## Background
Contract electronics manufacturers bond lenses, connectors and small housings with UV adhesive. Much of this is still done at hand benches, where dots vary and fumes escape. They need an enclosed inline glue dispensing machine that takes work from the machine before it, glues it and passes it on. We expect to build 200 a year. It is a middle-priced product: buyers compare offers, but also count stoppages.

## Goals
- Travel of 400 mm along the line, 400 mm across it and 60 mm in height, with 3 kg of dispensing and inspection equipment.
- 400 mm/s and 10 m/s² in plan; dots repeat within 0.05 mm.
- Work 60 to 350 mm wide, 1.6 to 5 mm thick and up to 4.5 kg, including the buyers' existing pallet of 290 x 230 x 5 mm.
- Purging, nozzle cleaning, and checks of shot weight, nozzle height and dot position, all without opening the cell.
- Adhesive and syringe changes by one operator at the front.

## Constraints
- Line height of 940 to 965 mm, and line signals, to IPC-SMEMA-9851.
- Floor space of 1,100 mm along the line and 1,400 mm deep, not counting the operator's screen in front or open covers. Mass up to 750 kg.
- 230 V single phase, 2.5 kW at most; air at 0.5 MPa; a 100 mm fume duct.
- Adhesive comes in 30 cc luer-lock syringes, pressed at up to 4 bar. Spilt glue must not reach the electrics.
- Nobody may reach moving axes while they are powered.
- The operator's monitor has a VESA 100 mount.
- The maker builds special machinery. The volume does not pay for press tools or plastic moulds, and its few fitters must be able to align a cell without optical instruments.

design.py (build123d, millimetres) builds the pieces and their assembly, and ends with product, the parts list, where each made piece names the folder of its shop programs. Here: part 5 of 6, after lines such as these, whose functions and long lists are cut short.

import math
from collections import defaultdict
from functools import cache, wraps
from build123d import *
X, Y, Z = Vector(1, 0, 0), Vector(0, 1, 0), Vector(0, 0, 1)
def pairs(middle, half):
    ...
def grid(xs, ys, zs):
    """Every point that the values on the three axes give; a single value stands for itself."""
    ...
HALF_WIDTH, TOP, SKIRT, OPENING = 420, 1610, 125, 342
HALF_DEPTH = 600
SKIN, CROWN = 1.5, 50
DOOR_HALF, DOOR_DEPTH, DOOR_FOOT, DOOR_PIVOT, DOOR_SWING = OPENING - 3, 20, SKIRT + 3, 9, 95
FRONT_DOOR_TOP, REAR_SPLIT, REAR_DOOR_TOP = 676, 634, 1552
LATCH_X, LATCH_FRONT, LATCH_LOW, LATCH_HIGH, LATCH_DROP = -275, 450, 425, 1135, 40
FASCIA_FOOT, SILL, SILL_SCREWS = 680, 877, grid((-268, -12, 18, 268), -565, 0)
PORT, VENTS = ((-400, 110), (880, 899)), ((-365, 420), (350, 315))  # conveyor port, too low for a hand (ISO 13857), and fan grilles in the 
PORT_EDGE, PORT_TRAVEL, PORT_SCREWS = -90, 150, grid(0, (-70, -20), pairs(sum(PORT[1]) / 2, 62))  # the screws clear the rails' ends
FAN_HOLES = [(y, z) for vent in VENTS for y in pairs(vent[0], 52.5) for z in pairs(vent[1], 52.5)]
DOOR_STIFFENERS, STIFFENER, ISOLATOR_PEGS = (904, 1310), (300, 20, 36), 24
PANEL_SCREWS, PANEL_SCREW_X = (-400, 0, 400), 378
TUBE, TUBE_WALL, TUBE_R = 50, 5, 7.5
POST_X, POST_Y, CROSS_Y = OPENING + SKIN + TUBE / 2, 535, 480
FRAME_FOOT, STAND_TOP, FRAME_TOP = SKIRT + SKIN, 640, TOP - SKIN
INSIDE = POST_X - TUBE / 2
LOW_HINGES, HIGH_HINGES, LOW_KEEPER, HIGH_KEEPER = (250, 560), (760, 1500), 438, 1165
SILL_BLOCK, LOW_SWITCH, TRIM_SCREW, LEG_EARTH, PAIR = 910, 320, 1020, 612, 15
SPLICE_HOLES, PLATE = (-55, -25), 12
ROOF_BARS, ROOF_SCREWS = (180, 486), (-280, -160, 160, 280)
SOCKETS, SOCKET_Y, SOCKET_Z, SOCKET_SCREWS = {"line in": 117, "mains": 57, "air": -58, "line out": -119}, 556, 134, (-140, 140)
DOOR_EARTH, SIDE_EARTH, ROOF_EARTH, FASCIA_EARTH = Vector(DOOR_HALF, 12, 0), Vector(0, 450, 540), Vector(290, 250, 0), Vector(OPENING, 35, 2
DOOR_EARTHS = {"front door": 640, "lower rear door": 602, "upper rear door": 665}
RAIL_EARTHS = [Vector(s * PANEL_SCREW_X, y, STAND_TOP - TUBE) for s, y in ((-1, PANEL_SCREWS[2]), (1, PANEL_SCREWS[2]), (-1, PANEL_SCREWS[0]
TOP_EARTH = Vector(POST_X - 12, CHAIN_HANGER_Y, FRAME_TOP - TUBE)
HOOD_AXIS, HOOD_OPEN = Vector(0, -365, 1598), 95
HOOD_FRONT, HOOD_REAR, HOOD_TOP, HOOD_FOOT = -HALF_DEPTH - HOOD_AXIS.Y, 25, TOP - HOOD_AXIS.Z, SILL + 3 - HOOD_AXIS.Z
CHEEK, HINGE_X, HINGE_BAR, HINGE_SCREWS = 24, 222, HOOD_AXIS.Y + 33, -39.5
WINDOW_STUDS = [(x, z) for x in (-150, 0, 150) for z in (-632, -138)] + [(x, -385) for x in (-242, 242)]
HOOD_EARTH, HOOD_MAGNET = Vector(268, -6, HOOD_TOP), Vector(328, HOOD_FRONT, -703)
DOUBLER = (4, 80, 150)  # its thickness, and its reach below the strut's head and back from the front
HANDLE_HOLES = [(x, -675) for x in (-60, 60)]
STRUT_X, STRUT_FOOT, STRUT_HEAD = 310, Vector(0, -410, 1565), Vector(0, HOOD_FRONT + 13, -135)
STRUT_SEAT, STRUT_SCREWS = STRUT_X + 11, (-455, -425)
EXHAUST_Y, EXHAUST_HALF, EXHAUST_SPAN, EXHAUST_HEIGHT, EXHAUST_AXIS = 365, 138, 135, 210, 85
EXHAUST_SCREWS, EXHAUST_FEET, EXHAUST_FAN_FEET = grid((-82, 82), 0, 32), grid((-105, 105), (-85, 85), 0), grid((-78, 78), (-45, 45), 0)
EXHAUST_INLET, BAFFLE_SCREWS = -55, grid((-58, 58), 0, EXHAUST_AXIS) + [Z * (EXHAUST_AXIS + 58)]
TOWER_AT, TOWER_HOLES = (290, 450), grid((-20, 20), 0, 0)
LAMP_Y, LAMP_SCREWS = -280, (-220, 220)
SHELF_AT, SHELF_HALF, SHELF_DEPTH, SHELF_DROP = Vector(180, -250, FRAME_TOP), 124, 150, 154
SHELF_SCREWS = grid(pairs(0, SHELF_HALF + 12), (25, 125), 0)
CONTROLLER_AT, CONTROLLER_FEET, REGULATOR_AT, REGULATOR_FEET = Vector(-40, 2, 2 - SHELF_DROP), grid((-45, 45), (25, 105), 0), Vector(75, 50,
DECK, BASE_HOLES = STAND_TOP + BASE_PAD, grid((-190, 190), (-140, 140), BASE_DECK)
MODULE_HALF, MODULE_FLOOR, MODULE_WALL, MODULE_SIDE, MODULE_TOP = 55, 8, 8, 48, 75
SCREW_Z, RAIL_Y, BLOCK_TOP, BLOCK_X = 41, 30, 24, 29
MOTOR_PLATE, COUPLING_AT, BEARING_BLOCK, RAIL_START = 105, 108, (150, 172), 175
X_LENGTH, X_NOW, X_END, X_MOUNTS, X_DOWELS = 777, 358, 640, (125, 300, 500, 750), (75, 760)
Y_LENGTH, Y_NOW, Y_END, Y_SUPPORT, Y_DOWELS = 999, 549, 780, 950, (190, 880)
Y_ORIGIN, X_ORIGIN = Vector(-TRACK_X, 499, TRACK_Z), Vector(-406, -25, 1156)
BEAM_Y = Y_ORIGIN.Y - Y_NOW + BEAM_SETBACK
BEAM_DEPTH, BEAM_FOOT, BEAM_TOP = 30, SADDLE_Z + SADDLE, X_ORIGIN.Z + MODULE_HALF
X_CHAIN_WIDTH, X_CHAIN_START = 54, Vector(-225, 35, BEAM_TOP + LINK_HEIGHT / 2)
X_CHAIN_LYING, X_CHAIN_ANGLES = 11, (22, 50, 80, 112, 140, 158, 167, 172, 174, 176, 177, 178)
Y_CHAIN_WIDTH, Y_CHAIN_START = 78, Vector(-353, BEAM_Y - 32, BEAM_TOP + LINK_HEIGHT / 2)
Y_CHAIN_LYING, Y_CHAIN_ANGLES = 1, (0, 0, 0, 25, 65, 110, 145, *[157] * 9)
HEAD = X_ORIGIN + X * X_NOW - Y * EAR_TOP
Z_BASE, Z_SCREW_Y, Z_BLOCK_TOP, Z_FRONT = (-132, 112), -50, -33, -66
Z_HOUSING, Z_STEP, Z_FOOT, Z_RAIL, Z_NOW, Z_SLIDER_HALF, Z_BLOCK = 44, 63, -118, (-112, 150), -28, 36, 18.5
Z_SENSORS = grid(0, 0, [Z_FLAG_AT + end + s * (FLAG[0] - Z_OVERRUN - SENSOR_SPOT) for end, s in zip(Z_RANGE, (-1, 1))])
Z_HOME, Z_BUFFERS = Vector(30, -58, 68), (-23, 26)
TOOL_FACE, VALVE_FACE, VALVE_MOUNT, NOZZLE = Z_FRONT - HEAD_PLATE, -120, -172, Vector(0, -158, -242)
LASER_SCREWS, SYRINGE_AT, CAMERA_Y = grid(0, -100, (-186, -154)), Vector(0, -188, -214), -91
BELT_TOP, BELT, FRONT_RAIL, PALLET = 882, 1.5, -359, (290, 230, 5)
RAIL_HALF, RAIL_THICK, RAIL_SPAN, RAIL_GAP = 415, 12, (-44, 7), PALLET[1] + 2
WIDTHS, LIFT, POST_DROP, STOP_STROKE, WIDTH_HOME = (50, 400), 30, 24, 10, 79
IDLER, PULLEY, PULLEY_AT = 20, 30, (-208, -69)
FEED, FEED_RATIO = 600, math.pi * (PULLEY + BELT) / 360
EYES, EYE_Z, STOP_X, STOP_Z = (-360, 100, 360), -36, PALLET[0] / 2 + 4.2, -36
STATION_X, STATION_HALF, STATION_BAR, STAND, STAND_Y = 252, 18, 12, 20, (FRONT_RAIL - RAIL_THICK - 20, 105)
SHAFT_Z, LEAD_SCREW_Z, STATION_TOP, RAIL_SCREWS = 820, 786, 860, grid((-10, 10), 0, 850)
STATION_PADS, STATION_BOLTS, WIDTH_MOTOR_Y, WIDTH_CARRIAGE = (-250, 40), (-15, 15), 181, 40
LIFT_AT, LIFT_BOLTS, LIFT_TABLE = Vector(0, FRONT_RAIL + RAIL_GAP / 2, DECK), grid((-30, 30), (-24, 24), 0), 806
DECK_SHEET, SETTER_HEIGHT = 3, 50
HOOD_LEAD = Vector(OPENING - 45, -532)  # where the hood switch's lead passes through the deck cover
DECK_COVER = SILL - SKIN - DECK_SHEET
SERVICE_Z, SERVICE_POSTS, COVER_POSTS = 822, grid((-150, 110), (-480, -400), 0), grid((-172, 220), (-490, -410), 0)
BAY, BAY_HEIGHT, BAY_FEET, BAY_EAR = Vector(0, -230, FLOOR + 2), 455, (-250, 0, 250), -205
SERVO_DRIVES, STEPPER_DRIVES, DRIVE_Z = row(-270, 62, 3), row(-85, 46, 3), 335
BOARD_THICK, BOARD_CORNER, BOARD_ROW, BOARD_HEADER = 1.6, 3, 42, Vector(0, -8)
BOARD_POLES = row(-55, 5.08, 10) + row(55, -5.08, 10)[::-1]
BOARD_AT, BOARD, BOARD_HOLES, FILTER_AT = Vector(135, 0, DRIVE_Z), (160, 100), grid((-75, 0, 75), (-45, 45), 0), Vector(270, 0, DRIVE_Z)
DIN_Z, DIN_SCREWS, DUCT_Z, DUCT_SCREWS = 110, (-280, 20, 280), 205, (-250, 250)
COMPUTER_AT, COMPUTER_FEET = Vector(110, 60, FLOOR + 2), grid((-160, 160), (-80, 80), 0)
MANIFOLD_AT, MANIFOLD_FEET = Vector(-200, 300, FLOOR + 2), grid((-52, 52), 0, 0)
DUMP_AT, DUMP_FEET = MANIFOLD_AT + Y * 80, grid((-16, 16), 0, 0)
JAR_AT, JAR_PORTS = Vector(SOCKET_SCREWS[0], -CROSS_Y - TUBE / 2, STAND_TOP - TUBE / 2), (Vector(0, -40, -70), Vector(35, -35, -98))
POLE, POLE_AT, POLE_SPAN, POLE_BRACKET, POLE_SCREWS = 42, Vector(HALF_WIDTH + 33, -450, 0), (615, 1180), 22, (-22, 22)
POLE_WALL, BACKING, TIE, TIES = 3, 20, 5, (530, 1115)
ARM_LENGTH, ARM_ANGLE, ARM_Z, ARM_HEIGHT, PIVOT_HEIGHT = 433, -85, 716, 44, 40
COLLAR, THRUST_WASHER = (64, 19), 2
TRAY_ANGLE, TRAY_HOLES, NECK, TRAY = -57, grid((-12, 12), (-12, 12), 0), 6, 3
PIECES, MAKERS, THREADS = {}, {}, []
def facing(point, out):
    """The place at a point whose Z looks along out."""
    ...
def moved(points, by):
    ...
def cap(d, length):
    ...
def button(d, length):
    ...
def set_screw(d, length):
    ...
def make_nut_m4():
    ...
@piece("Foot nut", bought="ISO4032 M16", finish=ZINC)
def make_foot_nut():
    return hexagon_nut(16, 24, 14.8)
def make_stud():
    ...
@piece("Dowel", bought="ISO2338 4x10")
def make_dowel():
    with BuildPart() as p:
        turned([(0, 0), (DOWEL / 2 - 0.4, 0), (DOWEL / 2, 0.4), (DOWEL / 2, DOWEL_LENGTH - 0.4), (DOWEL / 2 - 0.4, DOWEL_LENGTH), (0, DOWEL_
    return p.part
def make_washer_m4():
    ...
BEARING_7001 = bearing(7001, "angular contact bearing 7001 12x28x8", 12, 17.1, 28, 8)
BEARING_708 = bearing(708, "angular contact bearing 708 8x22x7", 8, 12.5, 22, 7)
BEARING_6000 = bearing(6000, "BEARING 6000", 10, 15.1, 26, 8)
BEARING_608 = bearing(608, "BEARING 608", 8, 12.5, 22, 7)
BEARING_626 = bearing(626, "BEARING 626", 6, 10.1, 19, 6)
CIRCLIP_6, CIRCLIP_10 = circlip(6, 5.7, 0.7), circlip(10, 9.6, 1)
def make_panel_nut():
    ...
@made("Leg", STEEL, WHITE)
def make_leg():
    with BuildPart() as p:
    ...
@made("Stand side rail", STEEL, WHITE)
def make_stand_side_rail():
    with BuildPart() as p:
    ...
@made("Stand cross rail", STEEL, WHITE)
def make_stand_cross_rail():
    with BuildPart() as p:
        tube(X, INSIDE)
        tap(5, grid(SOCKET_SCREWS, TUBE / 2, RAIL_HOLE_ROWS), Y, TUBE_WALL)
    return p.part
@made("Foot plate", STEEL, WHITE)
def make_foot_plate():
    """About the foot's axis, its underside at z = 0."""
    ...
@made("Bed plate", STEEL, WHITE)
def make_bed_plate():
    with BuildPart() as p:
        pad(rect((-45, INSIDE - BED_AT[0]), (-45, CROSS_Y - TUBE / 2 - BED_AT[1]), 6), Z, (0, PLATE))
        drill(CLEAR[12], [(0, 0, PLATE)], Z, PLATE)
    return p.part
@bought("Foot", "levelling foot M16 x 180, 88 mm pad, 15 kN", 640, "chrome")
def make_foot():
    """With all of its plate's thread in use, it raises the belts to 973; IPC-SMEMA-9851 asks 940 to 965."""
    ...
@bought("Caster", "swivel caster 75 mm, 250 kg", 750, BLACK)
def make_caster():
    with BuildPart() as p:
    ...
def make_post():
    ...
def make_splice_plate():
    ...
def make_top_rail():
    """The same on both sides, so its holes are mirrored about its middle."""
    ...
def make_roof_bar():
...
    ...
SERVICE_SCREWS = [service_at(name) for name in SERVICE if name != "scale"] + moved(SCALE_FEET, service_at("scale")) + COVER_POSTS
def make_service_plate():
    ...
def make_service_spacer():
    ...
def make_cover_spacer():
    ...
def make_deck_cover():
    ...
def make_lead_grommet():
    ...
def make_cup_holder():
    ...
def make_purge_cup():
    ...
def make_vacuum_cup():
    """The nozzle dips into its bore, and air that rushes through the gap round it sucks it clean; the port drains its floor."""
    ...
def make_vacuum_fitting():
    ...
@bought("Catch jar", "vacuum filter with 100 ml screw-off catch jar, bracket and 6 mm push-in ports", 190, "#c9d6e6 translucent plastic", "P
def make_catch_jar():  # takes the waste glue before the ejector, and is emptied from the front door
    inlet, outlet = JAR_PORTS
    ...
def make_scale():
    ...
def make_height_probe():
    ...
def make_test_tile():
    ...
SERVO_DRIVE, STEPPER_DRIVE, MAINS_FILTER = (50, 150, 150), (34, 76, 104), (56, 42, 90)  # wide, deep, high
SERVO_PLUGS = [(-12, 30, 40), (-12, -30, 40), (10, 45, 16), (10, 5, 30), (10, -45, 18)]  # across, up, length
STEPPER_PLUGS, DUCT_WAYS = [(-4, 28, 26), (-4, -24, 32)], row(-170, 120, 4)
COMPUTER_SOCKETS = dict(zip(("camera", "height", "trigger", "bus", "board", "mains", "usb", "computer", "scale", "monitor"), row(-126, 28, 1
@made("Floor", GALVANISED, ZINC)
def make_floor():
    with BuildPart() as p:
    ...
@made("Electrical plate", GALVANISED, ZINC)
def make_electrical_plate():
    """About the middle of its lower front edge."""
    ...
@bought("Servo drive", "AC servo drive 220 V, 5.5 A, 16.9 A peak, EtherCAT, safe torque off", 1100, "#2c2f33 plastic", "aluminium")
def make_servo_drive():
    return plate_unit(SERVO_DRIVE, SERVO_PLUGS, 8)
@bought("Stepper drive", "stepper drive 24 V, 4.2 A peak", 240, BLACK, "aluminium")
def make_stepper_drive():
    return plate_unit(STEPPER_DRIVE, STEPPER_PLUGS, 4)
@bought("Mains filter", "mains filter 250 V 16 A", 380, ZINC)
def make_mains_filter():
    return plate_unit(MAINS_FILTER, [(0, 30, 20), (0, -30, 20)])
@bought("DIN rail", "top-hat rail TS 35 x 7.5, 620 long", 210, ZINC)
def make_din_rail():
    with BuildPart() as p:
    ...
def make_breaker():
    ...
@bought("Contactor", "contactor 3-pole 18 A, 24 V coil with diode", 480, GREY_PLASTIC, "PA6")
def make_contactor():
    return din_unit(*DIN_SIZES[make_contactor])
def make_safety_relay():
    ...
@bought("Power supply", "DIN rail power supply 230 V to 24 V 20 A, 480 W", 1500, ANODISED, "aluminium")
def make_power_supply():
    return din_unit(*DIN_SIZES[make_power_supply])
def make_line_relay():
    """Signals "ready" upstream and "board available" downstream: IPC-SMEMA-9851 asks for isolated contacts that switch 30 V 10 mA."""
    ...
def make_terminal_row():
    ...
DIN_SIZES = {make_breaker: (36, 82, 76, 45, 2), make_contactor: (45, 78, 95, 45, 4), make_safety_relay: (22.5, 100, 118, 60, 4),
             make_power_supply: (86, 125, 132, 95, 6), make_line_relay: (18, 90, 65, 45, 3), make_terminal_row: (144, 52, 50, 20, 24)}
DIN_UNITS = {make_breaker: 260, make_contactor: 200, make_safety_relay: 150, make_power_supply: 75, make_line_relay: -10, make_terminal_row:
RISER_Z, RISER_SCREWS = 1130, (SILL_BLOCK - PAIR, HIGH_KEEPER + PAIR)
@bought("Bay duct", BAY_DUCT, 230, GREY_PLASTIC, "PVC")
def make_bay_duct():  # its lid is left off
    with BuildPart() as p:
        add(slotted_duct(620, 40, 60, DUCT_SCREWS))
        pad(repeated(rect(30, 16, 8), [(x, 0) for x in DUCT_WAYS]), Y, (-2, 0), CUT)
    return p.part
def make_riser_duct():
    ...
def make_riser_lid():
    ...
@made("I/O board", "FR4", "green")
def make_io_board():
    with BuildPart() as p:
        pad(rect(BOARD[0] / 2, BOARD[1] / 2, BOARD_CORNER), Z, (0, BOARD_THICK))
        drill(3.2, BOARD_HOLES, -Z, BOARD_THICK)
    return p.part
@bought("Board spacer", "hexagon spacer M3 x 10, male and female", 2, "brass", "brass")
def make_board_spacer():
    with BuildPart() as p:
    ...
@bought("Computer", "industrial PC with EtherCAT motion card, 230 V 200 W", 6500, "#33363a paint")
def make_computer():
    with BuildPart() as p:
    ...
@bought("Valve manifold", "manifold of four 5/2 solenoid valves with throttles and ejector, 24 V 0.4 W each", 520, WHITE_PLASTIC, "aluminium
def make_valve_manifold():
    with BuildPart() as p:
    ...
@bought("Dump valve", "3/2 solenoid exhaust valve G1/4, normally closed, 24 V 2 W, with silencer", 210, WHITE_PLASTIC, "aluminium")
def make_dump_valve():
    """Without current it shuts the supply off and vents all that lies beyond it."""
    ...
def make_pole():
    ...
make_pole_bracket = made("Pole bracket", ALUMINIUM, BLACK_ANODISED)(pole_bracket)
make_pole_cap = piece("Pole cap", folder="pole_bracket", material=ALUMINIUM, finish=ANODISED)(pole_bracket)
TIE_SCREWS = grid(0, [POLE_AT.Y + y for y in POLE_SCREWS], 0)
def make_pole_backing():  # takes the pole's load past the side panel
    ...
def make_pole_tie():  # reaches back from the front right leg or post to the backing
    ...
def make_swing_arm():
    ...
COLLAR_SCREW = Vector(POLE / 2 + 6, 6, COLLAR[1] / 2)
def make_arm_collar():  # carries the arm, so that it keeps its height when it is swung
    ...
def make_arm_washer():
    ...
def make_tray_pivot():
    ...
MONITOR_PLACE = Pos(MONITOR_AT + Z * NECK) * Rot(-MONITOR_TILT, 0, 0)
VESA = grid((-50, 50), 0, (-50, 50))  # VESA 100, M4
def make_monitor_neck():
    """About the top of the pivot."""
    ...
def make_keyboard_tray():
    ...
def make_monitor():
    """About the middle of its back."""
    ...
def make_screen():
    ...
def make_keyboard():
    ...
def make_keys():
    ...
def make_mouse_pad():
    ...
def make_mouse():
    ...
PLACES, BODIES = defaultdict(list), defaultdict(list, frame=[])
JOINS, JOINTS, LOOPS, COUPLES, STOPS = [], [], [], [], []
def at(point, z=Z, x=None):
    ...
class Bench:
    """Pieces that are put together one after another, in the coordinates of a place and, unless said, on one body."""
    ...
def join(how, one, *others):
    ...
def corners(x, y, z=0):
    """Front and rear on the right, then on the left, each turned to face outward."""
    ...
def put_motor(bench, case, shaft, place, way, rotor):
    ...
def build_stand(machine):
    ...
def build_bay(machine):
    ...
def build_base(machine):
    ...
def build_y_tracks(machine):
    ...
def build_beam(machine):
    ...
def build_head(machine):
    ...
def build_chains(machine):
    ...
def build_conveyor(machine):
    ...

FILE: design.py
def build_service_station(machine):
    machine.put(make_service_spacer, [Pos(post + Z * DECK) for post in SERVICE_POSTS], Z)
    service = machine.aside("service station", Pos(0, 0, SERVICE_TOP))
    service.put(make_service_plate, Pos(0, 0, -8))
    service.put(make_cover_spacer, [Pos(post) for post in COVER_POSTS], Z)
    for name, maker in (("cup", make_cup_holder), ("scale", make_scale), ("vacuum", make_vacuum_cup), ("probe", make_height_probe), ("tile", make_test_tile)):
        service.put(maker, Pos(service_at(name)), Z)
    service.fix(cap(4, 16), moved(SERVICE_SCREWS, Z * -8), -Z)
    service.fix(make_vacuum_fitting, [service_at("vacuum") + VACUUM_PORT], -Y)
    machine.mount(service, Z)
    machine.fix(cap(6, 16), moved(SERVICE_POSTS, Z * SERVICE_TOP), Z)
    machine.put(make_deck_cover, Pos(0, 0, DECK_COVER), Z)
    machine.fix(button(4, 8), moved(COVER_POSTS, Z * (DECK_COVER + DECK_SHEET)), Z)
    join("press", "Deck cover-1", machine.put(make_lead_grommet, Pos(HOOD_LEAD + Z * (DECK_COVER + DECK_SHEET)), Z))
    join("rests", machine.put(make_purge_cup, Pos(service_at("cup", SERVICE_TOP + 25)), Z), "Cup holder-1")


def build_upper_frame(machine):
    frame = machine.aside("upper frame")
    posts = frame.put(make_post, corners(POST_X, POST_Y, STAND_TOP))
    rails = frame.put(make_top_rail, corners(POST_X, 0, FRAME_TOP - TUBE / 2)[::2], Z)
    bars = frame.put(make_roof_bar, [Pos(0, y, FRAME_TOP - TUBE / 2) for y in ROOF_BARS], Z) + [frame.put(make_hinge_bar, Pos(HINGE_BAR_AT), Z)]
    splices = frame.put(make_splice_plate, corners(POST_X + TUBE / 2, POST_Y, STAND_TOP), -Z, 160)
    for k, top_rail in enumerate(rails):
        join("weld", top_rail, *posts[2 * k:2 * k + 2], *bars)
    for post, splice in zip(posts, splices):
        join("weld", post, splice)
    for backing in frame.put(make_hinge_pad, [Pos(x, HINGE_BAR, FRAME_TOP - HINGE_TUBE[1]) for x in pairs(0, HINGE_X)], -Z, 30):
        join("weld", bars[-1], backing)
    join("weld", posts[0], frame.put(make_pole_tie, Pos(POST_X + TUBE / 2, 0, TIES[1]), X))
    machine.mount(frame, Z, 1000)
    for s in (-1, 1):
        machine.fix(button(5, 12), grid(s * (POST_X + TUBE / 2 + 6), pairs(0, POST_Y), [STAND_TOP + z for z in SPLICE_HOLES]), X * s)


def on_post(machine, maker, sx, sy, heights, proud=0, travel=105):
    """Screws through a trim into a post, and through what lies on the trim."""
    machine.fix(maker, grid(sx * (OPENING - proud), sy * POST_Y, heights), X * -sx, travel=travel)


def guard_switch_at(sy, sx=1, middle=SILL_BLOCK):
    return Vector(sx * (OPENING + BUMPER_AT.X), sy * (POST_Y - BUMPER_AT.Y), middle - BUMPER_AT.Z)


def put_guard_switch(machine, sy, sx=1, middle=SILL_BLOCK):
    """On a sill block at the front (-1) or the rear (1)."""
    point = guard_switch_at(sy, sx, middle)
    machine.put(make_hood_switch, at(point, Y * sy, X * -sy), Y * sy)
    machine.fix(cap(4, 10), [point + Y * sy * 4], Y * sy)


def build_trims(machine):
    for sx, sy in ((1, -1), (-1, -1), (1, 1), (-1, 1)):
        trim = machine.aside(f"{'front' if sy < 0 else 'rear'} {'right' if sx > 0 else 'left'} trim", Pos(sx * OPENING, sy * HALF_DEPTH, 0) * Rot(0, 0, 180 * (sy > 0)))
        body, crown = (make_right_trim, make_right_crown) if sx * sy < 0 else (make_left_trim, make_left_crown)
        join("weld", trim.put(body), trim.put(crown, Pos(0, 0, TOP - CROWN), Z))  # TIG, ground flush
        machine.mount(trim, Y * sy)
    low = [LOW_HINGES[0] - PAIR, LOW_HINGES[1] + PAIR]
    high = [TRIM_SCREW, HIGH_KEEPER + PAIR, HIGH_HINGES[1] - PAIR]
    on_post(machine, button(5, 8), 1, -1, high + [LEG_EARTH])
    on_post(machine, button(5, 8), -1, 1, [LEG_EARTH])
    machine.fix(button(5, 6), RAIL_EARTHS + [TOP_EARTH], -Z)
    on_post(machine, button(5, 8), -1, -1, low + high)
    on_post(machine, button(5, 8), 1, 1, low + [LEG_EARTH, TRIM_SCREW] + [z - PAIR for z in HIGH_HINGES])
    for sx, sy, z in ((-1, -1, LOW_KEEPER), (1, 1, LOW_KEEPER), (1, 1, HIGH_KEEPER)):
        machine.put(make_keeper, Pos(sx * OPENING, sy * POST_Y, z) * Rot(0, 0, 180 * (sy > 0)), X * -sx)
        on_post(machine, button(5, 10), sx, sy, pairs(z, PAIR), 2)
    for s, middle in ((1, SILL_BLOCK), (1, LOW_SWITCH), (-1, LOW_SWITCH)):  # upper rear, lower rear and front door, each on its latch's side
        machine.put(make_sill_block, Rot(0, 0, 90 - 90 * s) * Pos(OPENING, POST_Y, middle) * Rot(180, 0, 0), X * -s, 40)
        on_post(machine, cap(5, 25), s, s, pairs(middle, PAIR), 18)
        put_guard_switch(machine, s, s, middle)
    riser = at((-OPENING, POST_Y, RISER_Z), -Y, Z)
    machine.put(make_riser_duct, riser, X)
    on_post(machine, button(5, 10), -1, 1, RISER_SCREWS, 2)
    machine.put(make_riser_lid, riser * Pos(0, -60, 0), X)


ARM_PLACE = Pos(POLE_AT + Z * ARM_Z) * Rot(0, 0, ARM_ANGLE)
TRAY_PLACE = Pos((ARM_PLACE * Pos(ARM_LENGTH, 0, ARM_HEIGHT + PIVOT_HEIGHT)).position) * Rot(0, 0, TRAY_ANGLE)


def build_side(machine, s, maker):
    name, inward = "left" if s < 0 else "right", X * -s
    side, port = machine.aside(f"{name} side", Pos(s * HALF_WIDTH, 0, 0)), f"{name} port"
    panel = side.put(maker)
    side.earth_stud(panel, SIDE_EARTH, inward)
    cover = side.aside(f"{port} cover", body=port)
    cover.clinch(cover.put(make_port_cover, Pos(-SKIN * (2 if s > 0 else -1), 0, 0)), 4, moved(PORT_SCREWS, inward * 2 * SKIN), inward)
    side.mount(cover, inward, 30)
    screws = side.fix(make_thumb_screw, PORT_SCREWS, -inward, port)
    side.joint(port, "slide", "frame", PORT_SCREWS[0], Y, range=[0, PORT_TRAVEL], holds_by=[screws[0], panel])
    STOPS.extend({"joint": port, "at": end, "between": [screw, panel]} for end, screw in ((0, screws[0]), (PORT_TRAVEL, screws[-1])))
    side.put(make_bay_fan, [at((-s * SKIN, *vent), inward, Y) for vent in VENTS], inward)
    side.fix(button(4, 10), [(0, y, z) for y, z in FAN_HOLES], -inward)
    if s > 0:
        side.fix(make_gland, [POLE_CABLE_WAY], X)
        side.fix(make_panel_nut, [POLE_CABLE_WAY - X * SKIN], -X, travel=20)
        side.put(make_pole_backing, Pos(-SKIN, 0, 0), -X)
        pole = POLE_AT - X * HALF_WIDTH
        side.put(make_pole_bracket, Pos(pole + Z * POLE_SPAN[0]), X)
        column, collar = side.put(make_pole, Pos(pole + Z * (POLE_SPAN[0] + 6)), Z), pole + Z * (ARM_Z - THRUST_WASHER - COLLAR[1])
        join("clamp", side.put(make_arm_collar, Pos(collar), Z, 500), column)
        side.fix(cap(6, 16), [collar + COLLAR_SCREW], Y, travel=40)
        side.put(make_arm_washer, Pos(collar + Z * COLLAR[1]), Z, 480)
        side.put(make_swing_arm, Pos(-HALF_WIDTH, 0, 0) * ARM_PLACE, Z, 480)
        side.put(make_pole_cap, Pos(pole + Z * POLE_SPAN[1]) * Rot(180, 0, 0), Z)
        side.fix(cap(6, 20), moved(POLE_BOLTS, X * (10 - SKIN - BACKING)), -X)
        side.fix(set_screw(6, 10), moved(grid(POLE / 2 + 10, 0, (POLE_SPAN[0] + 14, POLE_SPAN[1] - 14)), pole), X)
    machine.mount(side, X * s)
    machine.fix(button(5, 8), grid(s * PANEL_SCREW_X, PANEL_SCREWS, TOP), Z)
    machine.fix(button(5, 8), grid(s * PANEL_SCREW_X, PANEL_SCREWS, SKIRT), -Z)
    if s > 0:
        machine.fix(button(6, 16), [screw + Vector(POST_X + TUBE / 2, 0, z) for z in TIES for screw in TIE_SCREWS], -X, travel=110)


def build_monitor(machine):
    arm = machine.aside("arm", ARM_PLACE)
    arm.fix(set_screw(8, 8), grid(0, POLE / 2 + 8, (12, 32)), Y)
    tray = machine.aside("tray", TRAY_PLACE)
    tray.put(make_tray_pivot, Pos(0, 0, -PIVOT_HEIGHT), Z)
    arm.steps += tray.steps
    arm.fix(set_screw(8, 16), [(ARM_LENGTH, 12.47 + 16, 26)], Y)
    tray.steps = arm.steps
    tray.put(make_monitor_neck, Pos(), Z)
    desk = tray.put(make_keyboard_tray, Pos(0, 0, NECK), Z)
    tray.fix(button(6, 20), moved(TRAY_HOLES, Z * (NECK + TRAY)), Z)
    screen = tray.aside("monitor", MONITOR_PLACE)
    screen.step([screen.copy(make_monitor), screen.copy(make_screen)], -Y)
    screen.fix(button(4, 14), moved(VESA, Y * NECK), Y)
    tray.steps += screen.steps
    keyboard = tray.step([tray.copy(maker, Pos(-97, 17, NECK + TRAY)) for maker in (make_keyboard, make_keys)], Z, 30)[0]
    mat = tray.put(make_mouse_pad, Pos(162, -7, NECK + TRAY), Z, 30)
    join("rests", keyboard, desk)
    join("rests", mat, desk)
    join("rests", tray.put(make_mouse, Pos(178, 0, NECK + TRAY + 2) * Rot(0, 0, 42), Z, 30), mat)
    machine.steps += tray.steps


def build_fascia(machine):
    fascia = machine.aside("fascia", Pos(0, -HALF_DEPTH, FASCIA_FOOT))
    panel = fascia.put(make_fascia)
    fascia.earth_stud(panel, FASCIA_EARTH, -X)
    devices = {"isolator": (make_isolator, make_isolator_knob), "power": (make_power_button,), "computer": (make_power_button,), "gauge": (make_pressure_gauge,),
               "regulator": (make_pressure_knob,), "test": (make_test_button,), "stop": (make_stop_guard, make_stop_mushroom)}
    for name, makers in devices.items():
        fascia.step([fascia.copy(maker, at(on_fascia(name), -Y, X)) for maker in makers], -Y)
    join("clamp", "Pressure gauge-1", panel)
    fascia.put(make_panel_nut, [facing(on_fascia(name) + Y * SKIN, Y) for name in devices if name != "gauge"], Y)
    fascia.put(make_usb_socket, Pos(on_fascia("usb")), Y)
    fascia.fix(button(3, 8), moved(USB_SCREWS, on_fascia("usb")), -Y)
    for s in (-1, 1):
        sill = Vector(s * OPENING, -POST_Y, SILL_BLOCK)
        machine.put(make_sill_block, Pos(sill) * Rot(0, 180 * (s < 0), 0), X * -s, 40)
        on_post(machine, cap(5, 25), s, -1, pairs(SILL_BLOCK, PAIR), 18)
        machine.fix(make_hood_bumper, [sill + Vector(s * BUMPER_AT.X, BUMPER_AT.Y, BUMPER_AT.Z)], -Y)
    put_guard_switch(machine, -1)
    machine.mount(fascia, -Y)
    machine.fix(button(3, 6), moved(SILL_SCREWS, Z * SILL), Z)
    for s in (-1, 1):
        on_post(machine, button(5, 10), s, -1, pairs(HIGH_HINGES[0], PAIR), SKIN)


def build_hood(machine):
    hood = machine.aside("hood", HOOD_PLACE, "hood")
    skin = hood.put(make_hood)
    stiffener = hood.put(make_hood_stiffener, Pos(HOOD_TUBE_AT), -Z, 30)
    join("weld", stiffener, skin)
    for s in (-1, 1):
        cheek = hood.put(make_hood_cheek, Pos(s * (DOOR_HALF - SKIN / 2), 0, 0), X * s)
        join("weld", cheek, skin, stiffener)
        doubler = hood.put(make_strut_doubler, Pos(s * (DOOR_HALF - SKIN - DOUBLER[0] / 2), 0, 0), X * -s, 30)
        join("weld", doubler, cheek, skin, hood.put(make_strut_boss, facing(STRUT_HEAD + X * s * (DOOR_HALF - SKIN - DOUBLER[0]), X * -s), X * -s))
        striker = hood.put(make_hood_striker, Pos(s * STRIKER_AT.X, STRIKER_AT.Y, STRIKER_AT.Z) * Rot(0, 90 - 90 * s, 0), Y, 30)
        join("weld", striker, cheek, skin)
        leaf, _ = hood.step([hood.copy(make_hood_hinge_leaf, Pos(s * HINGE_X, 0, 0)), hood.copy(make_hood_hinge_arm, Pos(s * HINGE_X, 0, 0) * Rot(HOOD_OPEN, 0, 0), "frame")], -Z)
        join("weld", leaf, skin, stiffener)
    studs = [Vector(x, HOOD_FRONT, z) for x, z in WINDOW_STUDS]
    join("press", skin, *hood.put(make_stud, [facing(stud, Y) for stud in studs + [HOOD_MAGNET]], -Y, 15))
    hood.earth_stud(skin, HOOD_EARTH, -Z)
    hood.put(make_window, Pos(0, HOOD_FRONT + SKIN, 0), Y)
    hood.fix(make_washer_m4, moved(studs, Y * (SKIN + 4)), Y, travel=15)
    hood.put(make_hood_magnet, at(HOOD_MAGNET + Y * SKIN, Y, X), Y, 30)
    hood.fix(make_nut_m4, moved(studs, Y * (SKIN + 4.8)) + [HOOD_MAGNET + Y * (SKIN + 3)], Y, travel=25)
    hood.put(make_hood_handle, Pos(0, HOOD_FRONT, HANDLE_HOLES[0][1]), -Y)
    hood.fix(button(4, 10), [(x, HOOD_FRONT + SKIN, z) for x, z in HANDLE_HOLES], Y)
    machine.mount(hood, -Y, 260)
    machine.fix(button(5, 8), moved(HINGE_BOLTS, Y * -3) + [EARTH_SCREW], -Y)
    for s, name in ((-1, "left strut"), (1, "right strut")):
        foot, inward = STRUT_FOOT + X * s * STRUT_X, X * -s
        machine.put(make_strut_block, Pos(STRUT_FOOT + X * s * STRUT_SEAT) * Rot(0, 180 * (s < 0), 0), inward, 30)
        machine.fix(cap(5, 20), grid(s * (INSIDE - 15), STRUT_SCREWS, FRAME_TOP - TUBE / 2 - 12), inward, travel=60)
        place = at(foot, STRUT_LINE, X * s)
        cylinder, rod = machine.step([machine.copy(make_strut_cylinder, place, name), machine.copy(make_strut_rod, place, f"{name} rod")], inward, 30)
        machine.fix(make_strut_pin, [STRUT_FOOT + X * s * STRUT_SEAT], inward)
        machine.fix(make_strut_pin, [STRUT_FOOT + STRUT_LINE + X * s * STRUT_SEAT], inward, "hood")
        machine.joint(name, "hinge", "frame", foot, X)
        machine.joint(f"{name} rod", "slide", name, foot + STRUT_LINE / 2, STRUT_LINE.normalized(), range=[-STRUT_STROKE - 1, 0])
        LOOPS.append({"between": [f"{name} rod", "hood"], "at": list(foot + STRUT_LINE), "axis": [1, 0, 0]})
    machine.joint("hood", "hinge", "frame", HOOD_AXIS + X * HINGE_X, X, range=[0, HOOD_OPEN], holds_by=[cylinder, rod])
    STOPS.extend([{"joint": "hood", "at": 0, "between": [rod, cylinder]}, {"joint": "hood", "at": HOOD_OPEN, "between": [striker, "Hood bumper-2"]}])


def build_roof(machine):
    roof = machine.aside("roof", Pos(0, 0, TOP))
    roof.earth_stud(roof.put(make_roof), ROOF_EARTH, -Z)
    exhaust = roof.aside("exhaust", Pos(0, EXHAUST_Y, 0))
    stool = exhaust.aside("exhaust base")
    sheet = stool.put(make_exhaust_base)
    stool.clinch(sheet, 4, moved(EXHAUST_FEET, Z * 2), Z)
    for s in (-1, 1):
        stool.clinch(sheet, 4, moved(EXHAUST_SCREWS, Y * s * (EXHAUST_SPAN - SKIN - 2)), Y * -s)
    join("press", sheet, *stool.put(make_stud, [Pos(foot) for foot in EXHAUST_FAN_FEET], -Z, 15))
    exhaust.mount(stool, Z, 80)
    exhaust.fix(button(4, 6), moved(EXHAUST_FEET, Z * -SKIN), -Z)
    exhaust.put(make_exhaust_fan, Pos(0, 0, 2), Z)
    exhaust.fix(make_nut_m4, moved(EXHAUST_FAN_FEET, Z * 5), Z, travel=170)
    exhaust.put(make_exhaust_baffle, Pos(0, EXHAUST_INLET, 0), Z, 220)
    exhaust.fix(button(4, 10), moved(BAFFLE_SCREWS, Y * (EXHAUST_INLET - SKIN)), -Y)
    exhaust.put(make_exhaust_shell, Pos(), Y, 330)
    exhaust.fix(button(4, 6), moved(EXHAUST_SCREWS, Y * EXHAUST_SPAN), Y)
    exhaust.put(make_exhaust_lid, Pos(), Z, 220)
    exhaust.fix(button(4, 6), moved(EXHAUST_SCREWS, Y * -EXHAUST_SPAN), -Y)
    roof.steps += exhaust.steps
    roof.put(make_tower_base, Pos(*TOWER_AT), Z)
    roof.fix(button(4, 10), moved(TOWER_HOLES, Vector(*TOWER_AT, -SKIN)), -Z)
    for k, maker in enumerate(TOWER_TIERS):
        roof.put(maker, Pos(*TOWER_AT, TOWER_POLE + k * TOWER_TIER), Z)
    roof.put(make_lamp, Pos(0, LAMP_Y, -SKIN), -Z)
    shelf = roof.aside("shelf", Pos(SHELF_AT - Z * TOP))
    shelf.clinch(shelf.put(make_shelf), 4, moved(SHELF_SCREWS, Z * -2), -Z)
    shelf.put(make_valve_controller, Pos(CONTROLLER_AT), Z, 160)
    shelf.put(make_glue_regulator, Pos(REGULATOR_AT), Z, 160)
    shelf.fix(button(4, 8), moved(CONTROLLER_FEET, CONTROLLER_AT - Z * 2) + moved(REGULATOR_FEET, REGULATOR_AT - Z * 2), -Z)
    roof.mount(shelf, -Z)
    roof.fix(button(4, 8), grid(LAMP_SCREWS, LAMP_Y, 0), Z)
    roof.fix(button(4, 6), moved(SHELF_SCREWS, SHELF_AT - Z * FRAME_TOP), Z)
    machine.mount(roof, Z, 200)
    machine.fix(button(5, 8), moved(ROOF_BOLTS, Z * TOP), Z)


def build_door(machine, name, maker, sy, foot, hinges, latch_z, keeper):
    leaf = machine.aside(name, Rot(0, 0, 180 * (sy > 0)) * Pos(0, -HALF_DEPTH, 0), name)
    pan, pivot, latch = leaf.put(maker, Pos(0, 0, foot)), Vector(DOOR_HALF - DOOR_PIVOT, DOOR_PIVOT, 0), f"{name} latch"
    leaf.earth_stud(pan, DOOR_EARTH + Z * DOOR_EARTHS[name], -X)
    for z in hinges:
        join("weld", pan, leaf.step([leaf.copy(make_door_hinge_leaf, Pos(pivot + Z * z)), leaf.copy(make_door_hinge_arm, Pos(pivot + Z * z), "frame")], Y)[0])
    magnet = DOOR_MAGNET if maker is make_upper_rear_door else LOW_MAGNET
    if maker is make_upper_rear_door:
        join("weld", pan, *leaf.put(make_door_stiffener, [Pos(0, 0, z) for z in DOOR_STIFFENERS], Y))
    join("press", pan, leaf.put(make_stud, facing(magnet, Y), -Y, 15))
    leaf.put(make_hood_magnet, at(magnet + Y * SKIN, Y, X), Y, 30)
    leaf.fix(make_nut_m4, [magnet + Y * (SKIN + 3)], Y, travel=25)
    if maker is make_lower_rear_door:
        join("weld", pan, leaf.put(make_air_recess, Pos(0, 0, foot), Y))
        leaf.put(make_tube_grommet, [facing(way + Z * foot, -Y) for way in AIR_WAYS], -Y, 100)
        leaf.put(make_air_set, Pos(AIR_SET_AT + Z * foot), -Y, 100)
        leaf.fix(button(5, 10), moved(AIR_SET_SCREWS, AIR_SET_AT + Vector(0, SKIN, foot)), Y)
    spindle = Vector(LATCH_X, 0, latch_z)
    housing, handle = put_motor(leaf, make_latch_body, make_latch_handle, Pos(spindle), -Y, latch)
    leaf.fix(button(3, 6), moved(grid(0, SKIN, LATCH_SCREWS), spindle), Y)
    machine.mount(leaf, Y * sy)
    inside = leaf.aside(latch, body=latch)
    inside.put(make_latch_cam, Pos(spindle), Y, 110)
    inside.fix(button(4, 8), [spindle + Y * 25.2], Y, travel=110)
    machine.steps += inside.steps
    on_post(machine, button(5, 10), -sy, sy, [z for middle in hinges for z in pairs(middle, PAIR)], 3, 75 if sy > 0 else 105)
    leaf.joint(name, "hinge", "frame", pivot + Z * hinges[0], Z, range=[0, DOOR_SWING], after={latch: 90})
    leaf.joint(latch, "hinge", name, spindle, -Y, range=[0, 90], holds_by=[handle, housing])
    STOPS.append({"joint": name, "at": 0, "between": [pan, keeper]})


def build_machine():
    machine = Bench("machine")
    build_stand(machine)
    build_bay(machine)
    build_base(machine)
    build_conveyor(machine)
    build_service_station(machine)
    build_y_tracks(machine)
    build_beam(machine)
    build_head(machine)
    build_upper_frame(machine)
    build_chains(machine)
    build_trims(machine)
    build_side(machine, 1, make_right_side_panel)
    build_door(machine, "front door", make_front_door, -1, DOOR_FOOT, LOW_HINGES, LATCH_FRONT, "Keeper-1")
    build_door(machine, "lower rear door", make_lower_rear_door, 1, DOOR_FOOT, LOW_HINGES, LATCH_LOW, "Keeper-2")
    build_door(machine, "upper rear door", make_upper_rear_door, 1, REAR_SPLIT + 2, HIGH_HINGES, LATCH_HIGH, "Keeper-3")
    build_fascia(machine)
    build_hood(machine)
    build_side(machine, -1, make_left_side_panel)
    build_roof(machine)
    build_monitor(machine)
    machine.put(make_pallet, Pos(LIFT_AT.X, LIFT_AT.Y, BELT_TOP), -X, 600, "pallet")
    machine.joint("feed", "slide", "frame", (LIFT_AT.X, LIFT_AT.Y, BELT_TOP), X, moves="pallet", range=[-FEED, FEED], comes_out=True, after={"stop": -STOP_STROKE})
    return machine.steps

def copies(name):
    return [place * MAKERS[name]() for place in PLACES[name]]


# ---------------------------------------------------------------- Cables and tubes

CABLES, BLUE_TUBE, EARTH_WIRE, GREY_LEAD = [], "#1d5fd6 plastic", "#b9c92a plastic", "#55585c plastic"
FRONT_GAP, REAR_GAP, DECK_RUN, BASE_WAY, BEND = HOOD_LEAD.Y, POST_Y, DECK + 10, Vector(0, 370), 3.6


def bends(d, corners, body="frame", first=True, last=True):
    """Points and headings along straight runs that meet in bends."""
    corners = [Vector(corner) for corner in corners]
    ways = [(end - start).normalized() for start, end in zip(corners, corners[1:])]
    points = [(corners[0], ways[0])] * first
    for corner, come, go in zip(corners[1:], ways, ways[1:]):
        reach = BEND * d * math.tan(math.radians(come.get_angle(go)) / 2)
        points += [(corner - come * reach, come), (corner + go * reach, go)] * (reach > 0.1)
    return [[body, list(point), list(way)] for point, way in points + [(corners[-1], ways[-1])] * last]


def cable(d, through, finish="black rubber"):
    CABLES.append({"d": d, "finish": finish, "through": through})


def lead(d, corners, finish="black rubber", body="frame"):
    cable(d, bends(d, corners, body), finish)


def in_bay(x, y, z):
    return BAY + Vector(x, y, z)


def servo_plug(axis, name):
    x, z = dict(zip(("mains", "motor", "bus", "signals", "encoder"), SERVO_PLUGS))[name][:2]
    return in_bay(SERVO_DRIVES["xyz".index(axis)] + x, -SERVO_DRIVE[1] - 10, DRIVE_Z + z)


def stepper_plug(k, name, shift=0):
    x, z = dict(zip(("signals", "motor"), STEPPER_PLUGS))[name][:2]
    return in_bay(STEPPER_DRIVES[k] + x, -STEPPER_DRIVE[1] - 10, DRIVE_Z + z + shift)


def terminal(maker, pole, side):
    """A terminal of a unit on the rail, in its upper (1) or lower (-1) row."""
    wide, high, deep, nose, poles = DIN_SIZES[maker]
    return in_bay(DIN_UNITS[maker] - wide / 2 + (pole + 0.5) * wide / poles, 22 - deep, DIN_Z + side * (high + nose) / 4)


def board_terminal(pole, side):
    """Before a terminal's mouth: inputs lie along the board's upper edge (1), outputs and supply along its lower (-1)."""
    return in_bay(BOARD_AT.X + BOARD_POLES[pole], -11.6, BOARD_AT.Z + side * (BOARD_ROW + 7))


def behind(name, depth):
    """On the axis of one of the fascia's controls."""
    return Vector(0, depth - HALF_DEPTH, FASCIA_FOOT) + on_fascia(name)


def level(point, y):
    return Vector(point.X, y, point.Z)


def patch(d, one, other, out=26, finish=GREY_LEAD):
    """A wire between two plugs on the electrical plate."""
    y = min(one.Y, other.Y, BAY.Y - 135) - out
    lead(d, [one, level(one, y), level(other, y), other], finish)


def through_plate(plug, way, across=0, up=0):
    """From a plug through one of the ways behind the duct."""
    y, hole = min(plug.Y, BAY.Y - 135) - 36, in_bay(DUCT_WAYS[way] + across, 0, DUCT_Z + up)
    return [plug, level(plug, y), level(hole, y), level(hole, BAY.Y + 70)]


def from_computer(socket):
    plug = COMPUTER_AT + Vector(COMPUTER_SOCKETS[socket], 116, 68)
    return [plug, plug + Y * 34]


def up_front(plug, x, z):
    """From a plug up the gap between the base and the fascia."""
    return [plug, level(plug, -450), (x, FRONT_GAP, plug.Z), (x, FRONT_GAP, z)]


def up_rear(start, x, z, y=REAR_GAP):
    """Across the bay and up the gap behind the base; at the left, this leads into the riser."""
    high = max(start[-1].Z, BAY.Z + DUCT_Z - 10)
    return start + [(x, y - 70, high), (x, y, high), (x, y, z)]


def up_base(start, x, y=0):
    """Up through the base, onto its deck."""
    return start + [BASE_WAY + Vector(x, y, max(start[-1].Z, BAY.Z + DUCT_Z - 10)), BASE_WAY + Vector(x, y, DECK_RUN)]


def in_chain(axis, pins, lying, first, side, lane):
    """The middle of every link that turns, from the first link on; a lane lies across the chain and into its bend."""
    points = []
    for k, (start, end) in enumerate(zip(pins, pins[1:])):
        way = (end - start).normalized()
        if k == 0 or k >= lying - 1:
            points.append([first if k < lying else f"{axis} link {k + 1}", list((start + end) / 2 + side * lane[0] + way.cross(side) * lane[1]), list(way)])
    return points


def to_beam(d, start, lane):
    """Through the Y chain, from its hanger to the beam; the start is a list of corners that ends behind the hanger."""
    inlet, outlet = Y_CHAIN_PINS[-1] + Vector(lane[0], 0, -lane[1]), Y_CHAIN_START + Vector(lane[0], 0, lane[1])
    links = [[body, point, list(-Vector(way))] for body, point, way in reversed(in_chain("y", Y_CHAIN_PINS, Y_CHAIN_LYING, "beam", X, lane))]
    return bends(d, start + [inlet + Y * 130, inlet + Y * 20]) + links, outlet + Y * 15


def to_head(d, start, lane):
    """On through the X chain, to the top of the head."""
    through, outlet = to_beam(d, start, (12 - lane[0], lane[1]))
    inlet = X_CHAIN_START + Vector(-20, *lane)
    through += bends(d, [outlet, level(outlet, inlet.Y), inlet], "beam") + in_chain("x", X_CHAIN_PINS, X_CHAIN_LYING, "beam", Y, lane)
    return through, X_CHAIN_PINS[-1] + Vector(-15, lane[0], -lane[1])


def by_riser(start, k, lane):
    """The k-th cable in the riser, up to above its top."""
    return up_rear(start, -OPENING + 13 + 8 * (k % 6), RISER_Z + 365 - lane[1], REAR_GAP + 9 * (k // 6 - 1))


def on_head_lead(d, start, lane, corners, finish="black rubber"):
    """Ends on the head; the corners are in the head's coordinates."""
    through, outlet = to_head(d, start, lane)
    corners = moved(corners, HEAD)
    cable(d, through + bends(d, [outlet, (corners[0].X, outlet.Y, outlet.Z)] + corners, "head"), finish)


def on_tool_lead(d, start, lane, x, ends, finish="black rubber"):
    """Hangs down the head's left side, and rises from a free loop to come down on its socket."""
    through, outlet = to_head(d, start, lane)
    (end, *beyond), side = moved(ends, HEAD), HEAD.X + x
    hang, rise = Vector(side, end.Y, HEAD.Z - 95), Vector(side + 48, end.Y, HEAD.Z - 95)
    through += bends(d, [outlet, (side, outlet.Y, outlet.Z), (side, HEAD.Y - 55, outlet.Z), (side, HEAD.Y - 55, HEAD.Z + 50), hang + Z * 50, hang], "head")
    cable(d, through + bends(d, [rise, rise + Z * 42, (end.X, end.Y, rise.Z + 42), end, *beyond], "tool"), finish)


def wire_sensors(place, end, body):
    """One lead is looped through a module's three sensors, and leaves through its floor."""
    def world(x, z):
        return (place * Pos(x, 0, z)).position

    near, home, far = (point.X for point in sensor_places(end))
    for one, other in ((near, home), (home, far)):
        lead(3, [world(one + 22, MODULE_FLOOR + 2), world(other - 6, MODULE_FLOOR + 2)], body=body)
    return [world(SENSOR_WAY, -45), world(SENSOR_WAY, 11.7), world(near - 6, 11.7)]


def wire_gantry():
    rear, y_motor = BEAM_Y + BEAM_DEPTH / 2, Y_ORIGIN + Vector(SERVO_80[0] / 2 + 9, 15 - MOTOR_PLATE, SCREW_Z)
    for name, d, across, socket, (x, y), way, lane in (("motor", 7, -24, 55, (-240, 535), X_MOTOR_WAYS[1], (-20, 0)), ("encoder", 6, -14, 83, (-255, 547), X_MOTOR_WAYS[0], (-28, 0))):
        plug = y_motor + Y * socket
        lead(d, up_rear(through_plate(servo_plug("y", name), 0, across, -9), -272, 560, y) + [(x, y, 700), (x, y, plug.Z), (x, plug.Y, plug.Z), plug])
        through, outlet = to_beam(d, by_riser(through_plate(servo_plug("x", name), 0, across), int(d == 7), lane), lane)
        plug = X_ORIGIN + Vector(way.X, 8 - SCREW_Z, way.Y)
        cable(d, through + bends(d, [outlet, level(outlet, rear + 60), level(plug, rear + 60), plug], "beam"))
    inside = wire_sensors(at(Y_ORIGIN, Z, -Y), Y_END, "frame")
    side = Vector(11 - HALF_WIDTH, inside[0].Y, 0)
    lead(3, through_plate(servo_plug("y", "signals"), 0, -5, -9) + [(-300, side.Y, 450), side + Z * 450, side + Z * inside[0].Z] + inside)
    inside, lane = wire_sensors(at(X_ORIGIN, -Y, X), X_END, "beam"), (-13, 0)
    through, outlet = to_beam(3, by_riser(through_plate(servo_plug("x", "signals"), 0, -5), 2, lane), lane)
    cable(3, through + bends(3, [outlet, level(outlet, inside[0].Y), (outlet.X, inside[0].Y, inside[0].Z)] + inside, "beam"))
    for k, (name, d, lane, z) in enumerate((("motor", 7, (-16, 8), 80), ("encoder", 6, (-16, 0), 108))):
        plug = Z_AXIS + Vector(-SERVO_60[0] / 2 - 9, 0, Z_BASE[1] + z)
        on_head_lead(d, by_riser(through_plate(servo_plug("z", name), 0, 5 + 10 * k), 3 + k, lane), lane, [plug - X * 27, plug])
    low, high = moved(Z_SENSORS, Y * -23)
    lead(3, moved([low + Z * 6, high - Z * 6], HEAD), body="head")
    on_head_lead(3, by_riser(through_plate(servo_plug("z", "signals"), 0, 23), 5, (-8, 8)), (-8, 8),
                 [(-58, 20, 232), (-58, -23, 170), (-58, -23, Z_HOUSING - 3), (-21, -23, Z_HOUSING - 3), high + Vector(-6, 0, 19)])
    on_head_lead(3, by_riser(through_plate(servo_plug("z", "signals") + Z * 9, 0, 23, 9), 6, (-16, -8)), (-16, -8),
                 [(-54, -20, 256), (Z_HOME.X + 10, -20, 256), Z_HOME + Vector(10, 0, 164), Z_HOME + Vector(2.5, 0, 30), Z_HOME + Vector(2.5, 0, 6)])


def wire_tool():
    shelf, socket = SHELF_AT + CONTROLLER_AT + Vector(0, 145, 60), NOZZLE.Z + 142

    def from_shelf(plug, y, lane):
        return [plug, level(plug, y), (-230, y, Y_CHAIN_PINS[-1].Z - lane[1])]

    regulator = SHELF_AT + REGULATOR_AT + Vector(0, 36, 25)
    on_tool_lead(5, from_shelf(shelf - X * 35, 360, (0, 8)), (0, 8), -86, [(0, VALVE_FACE - 10, socket)])
    on_tool_lead(4, from_shelf(shelf - X * 10, 370, (8, 8)), (8, 8), -92, [(0, VALVE_FACE - 24, socket)])
    on_tool_lead(4, from_shelf(regulator - X * 10, 380, (8, -8)), (8, -8), -85, [SYRINGE_AT + Z * 132], BLUE_TUBE)
    outlet, hole = behind("regulator", 40) + X * 9.5, in_bay(DUCT_WAYS[1] + 12, 0, DUCT_Z - 9)
    cooling = [outlet, outlet + X * 26, (outlet.X + 26, outlet.Y, hole.Z), level(hole, -450), level(hole, BAY.Y + 70)]
    on_tool_lead(4, by_riser(cooling, 7, (0, -8)), (0, -8), -80, [(0, VALVE_FACE - 40, socket)], BLUE_TUBE)
    on_tool_lead(6, by_riser(from_computer("camera") + [Vector(-30, 300, 400)], 8, (0, 0)), (0, 0), -98, [(0, CAMERA_Y, -116)])
    on_tool_lead(3, by_riser(from_computer("height") + [Vector(0, 300, 400)], 9, (8, 0)), (8, 0), -104, [(-33, -108, -148)])
    on_tool_lead(3, by_riser(through_plate(board_terminal(4, -1), 3, -16), 10, (16, 0)), (16, 0), -110, [(-38, -85, -212), (-24, -85, -212)])
    under_roof = FRAME_TOP - 75
    lead(7, up_rear(through_plate(terminal(make_terminal_row, 22, -1), 1, -20), -OPENING + 53, under_roof, REAR_GAP + 9) + [(shelf.X + 35, 400, under_roof), (shelf.X + 35, 0, shelf.Z), shelf + X * 35])
    lead(4, up_rear(from_computer("trigger") + [Vector(30, 300, 400)], -OPENING + 13, under_roof - 24, REAR_GAP + 9)
         + [(shelf.X + 12, 400, under_roof - 24), (shelf.X + 12, 0, shelf.Z), shelf + X * 12], GREY_LEAD)
    lead(6, up_rear(from_manifold(0, -1), -OPENING + 45, under_roof + 9, REAR_GAP + 9) + [(regulator.X + 10, 400, under_roof + 9), level(regulator + X * 10, 0), regulator + X * 10], BLUE_TUBE)
    tower, lamp, fan = Vector(*TOWER_AT, TOP + 100), Vector(-250, LAMP_Y, FRAME_TOP - 12), Vector(0, EXHAUST_Y + EXHAUST_INLET, TOP + 25)
    lead(5, up_rear(through_plate(board_terminal(0, -1), 2, -20), -OPENING + 37, under_roof - 8, REAR_GAP + 9) + [(tower.X, tower.Y, under_roof - 8), tower])
    lead(4, up_rear(through_plate(board_terminal(3, -1), 2, -10), -OPENING + 29, under_roof + 4, REAR_GAP + 9) + [(-285, 400, under_roof + 4), (-285, -150, under_roof + 4), lamp - X * 35, lamp])
    lead(6, up_rear(through_plate(terminal(make_terminal_row, 7, 1), 1, -10), -OPENING + 21, under_roof - 16, REAR_GAP + 9) + [(0, fan.Y - 35, under_roof - 16), fan - Y * 35, fan])


def from_manifold(valve, port):
    fitting = MANIFOLD_AT + Vector(-27 + 18 * valve, 10 * port, 62)
    return [fitting, fitting + Z * (60 + 8 * valve + 4 * port)]


def wire_conveyor():
    def belt_socket(y):
        return Vector(PULLEY_AT[0], y, BELT_TOP + PULLEY_AT[1] - NEMA_17[0] / 2 - 5)

    plug = belt_socket(FRONT_RAIL - RAIL_THICK - NEMA_17[4] + 7)
    lead(5, up_front(stepper_plug(0, "motor"), plug.X, DECK_RUN) + [(plug.X, plug.Y, DECK_RUN), plug])
    plug = belt_socket(FRONT_RAIL + RAIL_GAP + RAIL_THICK + NEMA_17[4] - 7)  # its lead lies in a wide loop on the deck
    cable(5, bends(5, up_base(through_plate(stepper_plug(1, "motor"), 1, 5), 25) + [(215, 60, DECK_RUN), (215, -170, DECK_RUN), (130, -170, DECK_RUN), (130, plug.Y, DECK_RUN)])
          + bends(5, [(plug.X + 25, plug.Y + 40, DECK_RUN), (plug.X, plug.Y, DECK_RUN), plug], "rear rail"))
    plug = Vector(STATION_X, WIDTH_MOTOR_Y + NEMA_23[4] + 3, LEAD_SCREW_Z) - X * (NEMA_23[0] / 2 + 5)
    lead(6, up_base(through_plate(stepper_plug(2, "motor"), 1, 15), 25, 15) + [plug - X * 60, plug])
    for k, x in enumerate(EYES):
        plug, gap = Vector(x, FRONT_RAIL + 7, BELT_TOP + EYE_Z - 16), 0.5 * x
        lead(3, up_front(board_terminal(k, 1), gap, DECK_RUN) + [(gap, plug.Y, DECK + 20), (x, plug.Y, DECK + 20), plug])
    for port in (-1, 1):
        plug = LIFT_AT + Vector(12 * port, 32, 28 + 16 * port)
        lead(6, up_base(from_manifold(1, port), 12 * port - 12) + [(plug.X, -60, DECK_RUN), plug + Y * 40, plug], BLUE_TUBE)
        plug = Vector(STOP_X + 8 * port, FRONT_RAIL + 14, BELT_TOP + STOP_Z - 28)
        lead(4, up_base(from_manifold(2, port), 8 + 3 * port, -20) + [(60 + 6 * port, 60, DECK_RUN), (60 + 6 * port, -200, DECK_RUN), (plug.X, plug.Y, DECK_RUN), plug], BLUE_TUBE)
    for k, plug in enumerate((LIFT_AT + Vector(20, -32, 26), Vector(STOP_X + 14, FRONT_RAIL + 7, BELT_TOP + STOP_Z - 20))):  # reed switches
        lead(3, up_front(board_terminal(3 + 2 * k, 1), plug.X + 20 * k, DECK_RUN) + [(plug.X + 20 * k, -400, DECK_RUN), plug + (X if k else -Y) * 20, plug])
    plug = Vector(STATION_X - 6, WIDTH_HOME - 3, BAR_TOP + 2)
    lead(3, up_base(through_plate(board_terminal(7, 1), 3, -24), 12, -10) + [(190, plug.Y, plug.Z), plug])
    plug, edge, (inlet, outlet) = service_at("vacuum", SERVICE_TOP) + VACUUM_PORT - Y * 16, -516, moved(JAR_PORTS, JAR_AT)
    lead(6, [plug, level(plug, inlet.Y), (inlet.X, inlet.Y, plug.Z - 30), inlet], BLUE_TUBE)  # falls all the way to the catch jar
    ejector, hole = from_manifold(3, 1), in_bay(DUCT_WAYS[1] - 8, 0, DUCT_Z - 9)
    lead(6, [outlet, (hole.X, outlet.Y, outlet.Z), level(hole, outlet.Y), level(hole, BAY.Y + 70), (ejector[0].X, ejector[0].Y, hole.Z), ejector[0]], BLUE_TUBE)
    plug = service_at("scale", SERVICE_TOP + 18) - Y * 32
    lead(4, up_base(from_computer("scale") + [Vector(200, 300, 400)], 34) + [(80, 60, DECK_RUN), (80, edge, DECK_RUN), (plug.X, edge, plug.Z), plug])
    plug = service_at("probe", SERVICE_TOP + 18) - Y * 12
    lead(4, up_front(board_terminal(8, 1), plug.X, plug.Z) + [plug])


def wire_panels():
    def to_fascia(d, plug, name, depth, finish=GREY_LEAD):
        back = behind(name, depth)
        lead(d, up_front(plug, back.X, back.Z)[:2] + [(back.X, -518, plug.Z), level(back, -518), back], finish)

    mains, isolator = Vector(SOCKETS["mains"], SOCKET_Y, SOCKET_Z + 22), behind("isolator", 50) - Z * 9.5
    way = in_bay(DUCT_WAYS[1] + 22, 0, DUCT_Z + 8)
    lead(9, [mains, (mains.X, mains.Y, 215), (mains.X, 440, 215), level(way, 250), level(way, -470), (isolator.X, isolator.Y, way.Z), isolator])
    side = behind("isolator", 50) + X * 9.5
    lead(9, [side, side + X * 36, (side.X + 36, side.Y, 385), level(terminal(make_breaker, 0, 1), -440), terminal(make_breaker, 0, 1)])
    to_fascia(5, terminal(make_safety_relay, 0, 1), "stop", 55)
    to_fascia(4, terminal(make_safety_relay, 2, 1), "power", 38)
    to_fascia(4, board_terminal(9, 1), "test", 38)
    to_fascia(4, board_terminal(10, 1), "gauge", 28)
    pressure = moved([(-60, 0, 10), (-100, 0, 10), (-100, 0, 150)], MANIFOLD_AT)  # the manifold's unswitched port
    for d, start, name, depth, across, finish in ((4, from_computer("usb"), "usb", 28, 12, GREY_LEAD), (4, from_computer("computer"), "computer", 38, 6, GREY_LEAD),
                                                  (6, pressure, "regulator", 50, 18, BLUE_TUBE)):
        back, hole = behind(name, depth), in_bay(DUCT_WAYS[2] + across, 0, DUCT_Z + 8)
        lead(d, start + [level(hole, start[-1].Y), level(hole, -450), (back.X, -518, hole.Z), level(back, -518), back], finish)
    lead(4, [behind("regulator", 40) - X * 9.5, behind("regulator", 40) - X * 40, behind("gauge", 20) - X * 40, behind("gauge", 20) - X * 15.5], BLUE_TUBE)
    front, rear = (guard_switch_at(sy) + Vector(-9, 4 * sy, -12) for sy in (-1, 1))
    lead(4, up_front(terminal(make_safety_relay, 3, 1), HOOD_LEAD.X, front.Z + 14) + [front - X * 22, front], GREY_LEAD)
    lead(4, up_rear(through_plate(terminal(make_safety_relay, 1, 1), 3, 14), rear.X - 22, rear.Z - 60) + [rear - Vector(22, 0, 30), rear - X * 22, rear], GREY_LEAD)
    front, rear = (guard_switch_at(s, s, LOW_SWITCH) + Vector(-9 * s, 4 * s, -12) for s in (-1, 1))  # the lower doors' switches
    lead(4, up_front(terminal(make_safety_relay, 3, 1) + X, front.X + 34, front.Z) + [front + X * 34, front], GREY_LEAD)
    lead(4, up_rear(through_plate(terminal(make_safety_relay, 1, 1) + X, 3, 5, 9), rear.X - 34, rear.Z) + [rear - X * 34, rear], GREY_LEAD)
    coil = DUMP_AT + Z * 72
    lead(4, through_plate(terminal(make_safety_relay, 3, -1), 2, -10, -9) + [coil + Z * 60, coil], GREY_LEAD)
    for s in (-1, 1):
        front, rear = (Vector(s * (HALF_WIDTH - 20), y, z) for y, z in VENTS)
        plug = terminal(make_terminal_row, 17 + s, -1)
        lead(3, [plug, level(plug, -430), (front.X, -430, plug.Z), (front.X, front.Y, plug.Z + 50), front - Z * 60], GREY_LEAD)
        lead(3, through_plate(terminal(make_terminal_row, 17 + s, 1), 1, s * 3, 10) + [rear - Y * 260, rear - Y * 60], GREY_LEAD)
        line = Vector(SOCKETS["line in" if s > 0 else "line out"], SOCKET_Y, SOCKET_Z + 22)
        to_line = [(line.X, 400, 390), (line.X, 440, 200), (line.X, line.Y, 200), line]
        lead(6, through_plate(board_terminal(13 - (s < 0), 1), 3, 10 * s + 10, -8) + to_line, GREY_LEAD)
        lead(3, through_plate(terminal(make_line_relay, 1 + s, -1), 2, 5 * s + 15, -9) + moved(to_line, X * -8), GREY_LEAD)
    lead(4, through_plate(board_terminal(5, -1), 2, 0, -9) + moved([(120, -70, 196), (120, 0, 10), (60, 0, 10)], MANIFOLD_AT), GREY_LEAD)
    # Air comes in under the rear edge, and passes the filters on the door and the dump valve
    door = Rot(0, 0, 180) * Pos(0, -HALF_DEPTH, DOOR_FOOT)
    inlet, header = Vector(SOCKETS["air"], SOCKET_Y, SOCKET_Z + 22), DUMP_AT + Vector(0, 24, 10)
    lead(6, [header - Y * 48, MANIFOLD_AT + Vector(0, 30, 10)], BLUE_TUBE)
    for port, way, down, rest in ((-110, AIR_WAYS[0], 0, [(-130, 535, 205), (inlet.X, inlet.Y, 205), inlet]),
                                  (62, AIR_WAYS[1], 45, [(-150, 490, 195), (header.X, 440, header.Z), header])):
        port = AIR_SET_AT + Vector(port, -37, 0)
        corners = [port, level(way, port.Y) + Z * (port.Z - way.Z), level(way, port.Y), way + Y * 32, way + Vector(270 - way.X, 32, -down)]
        cable(6, bends(6, [(door * Pos(point)).position for point in corners], "lower rear door") + bends(6, rest), BLUE_TUBE)
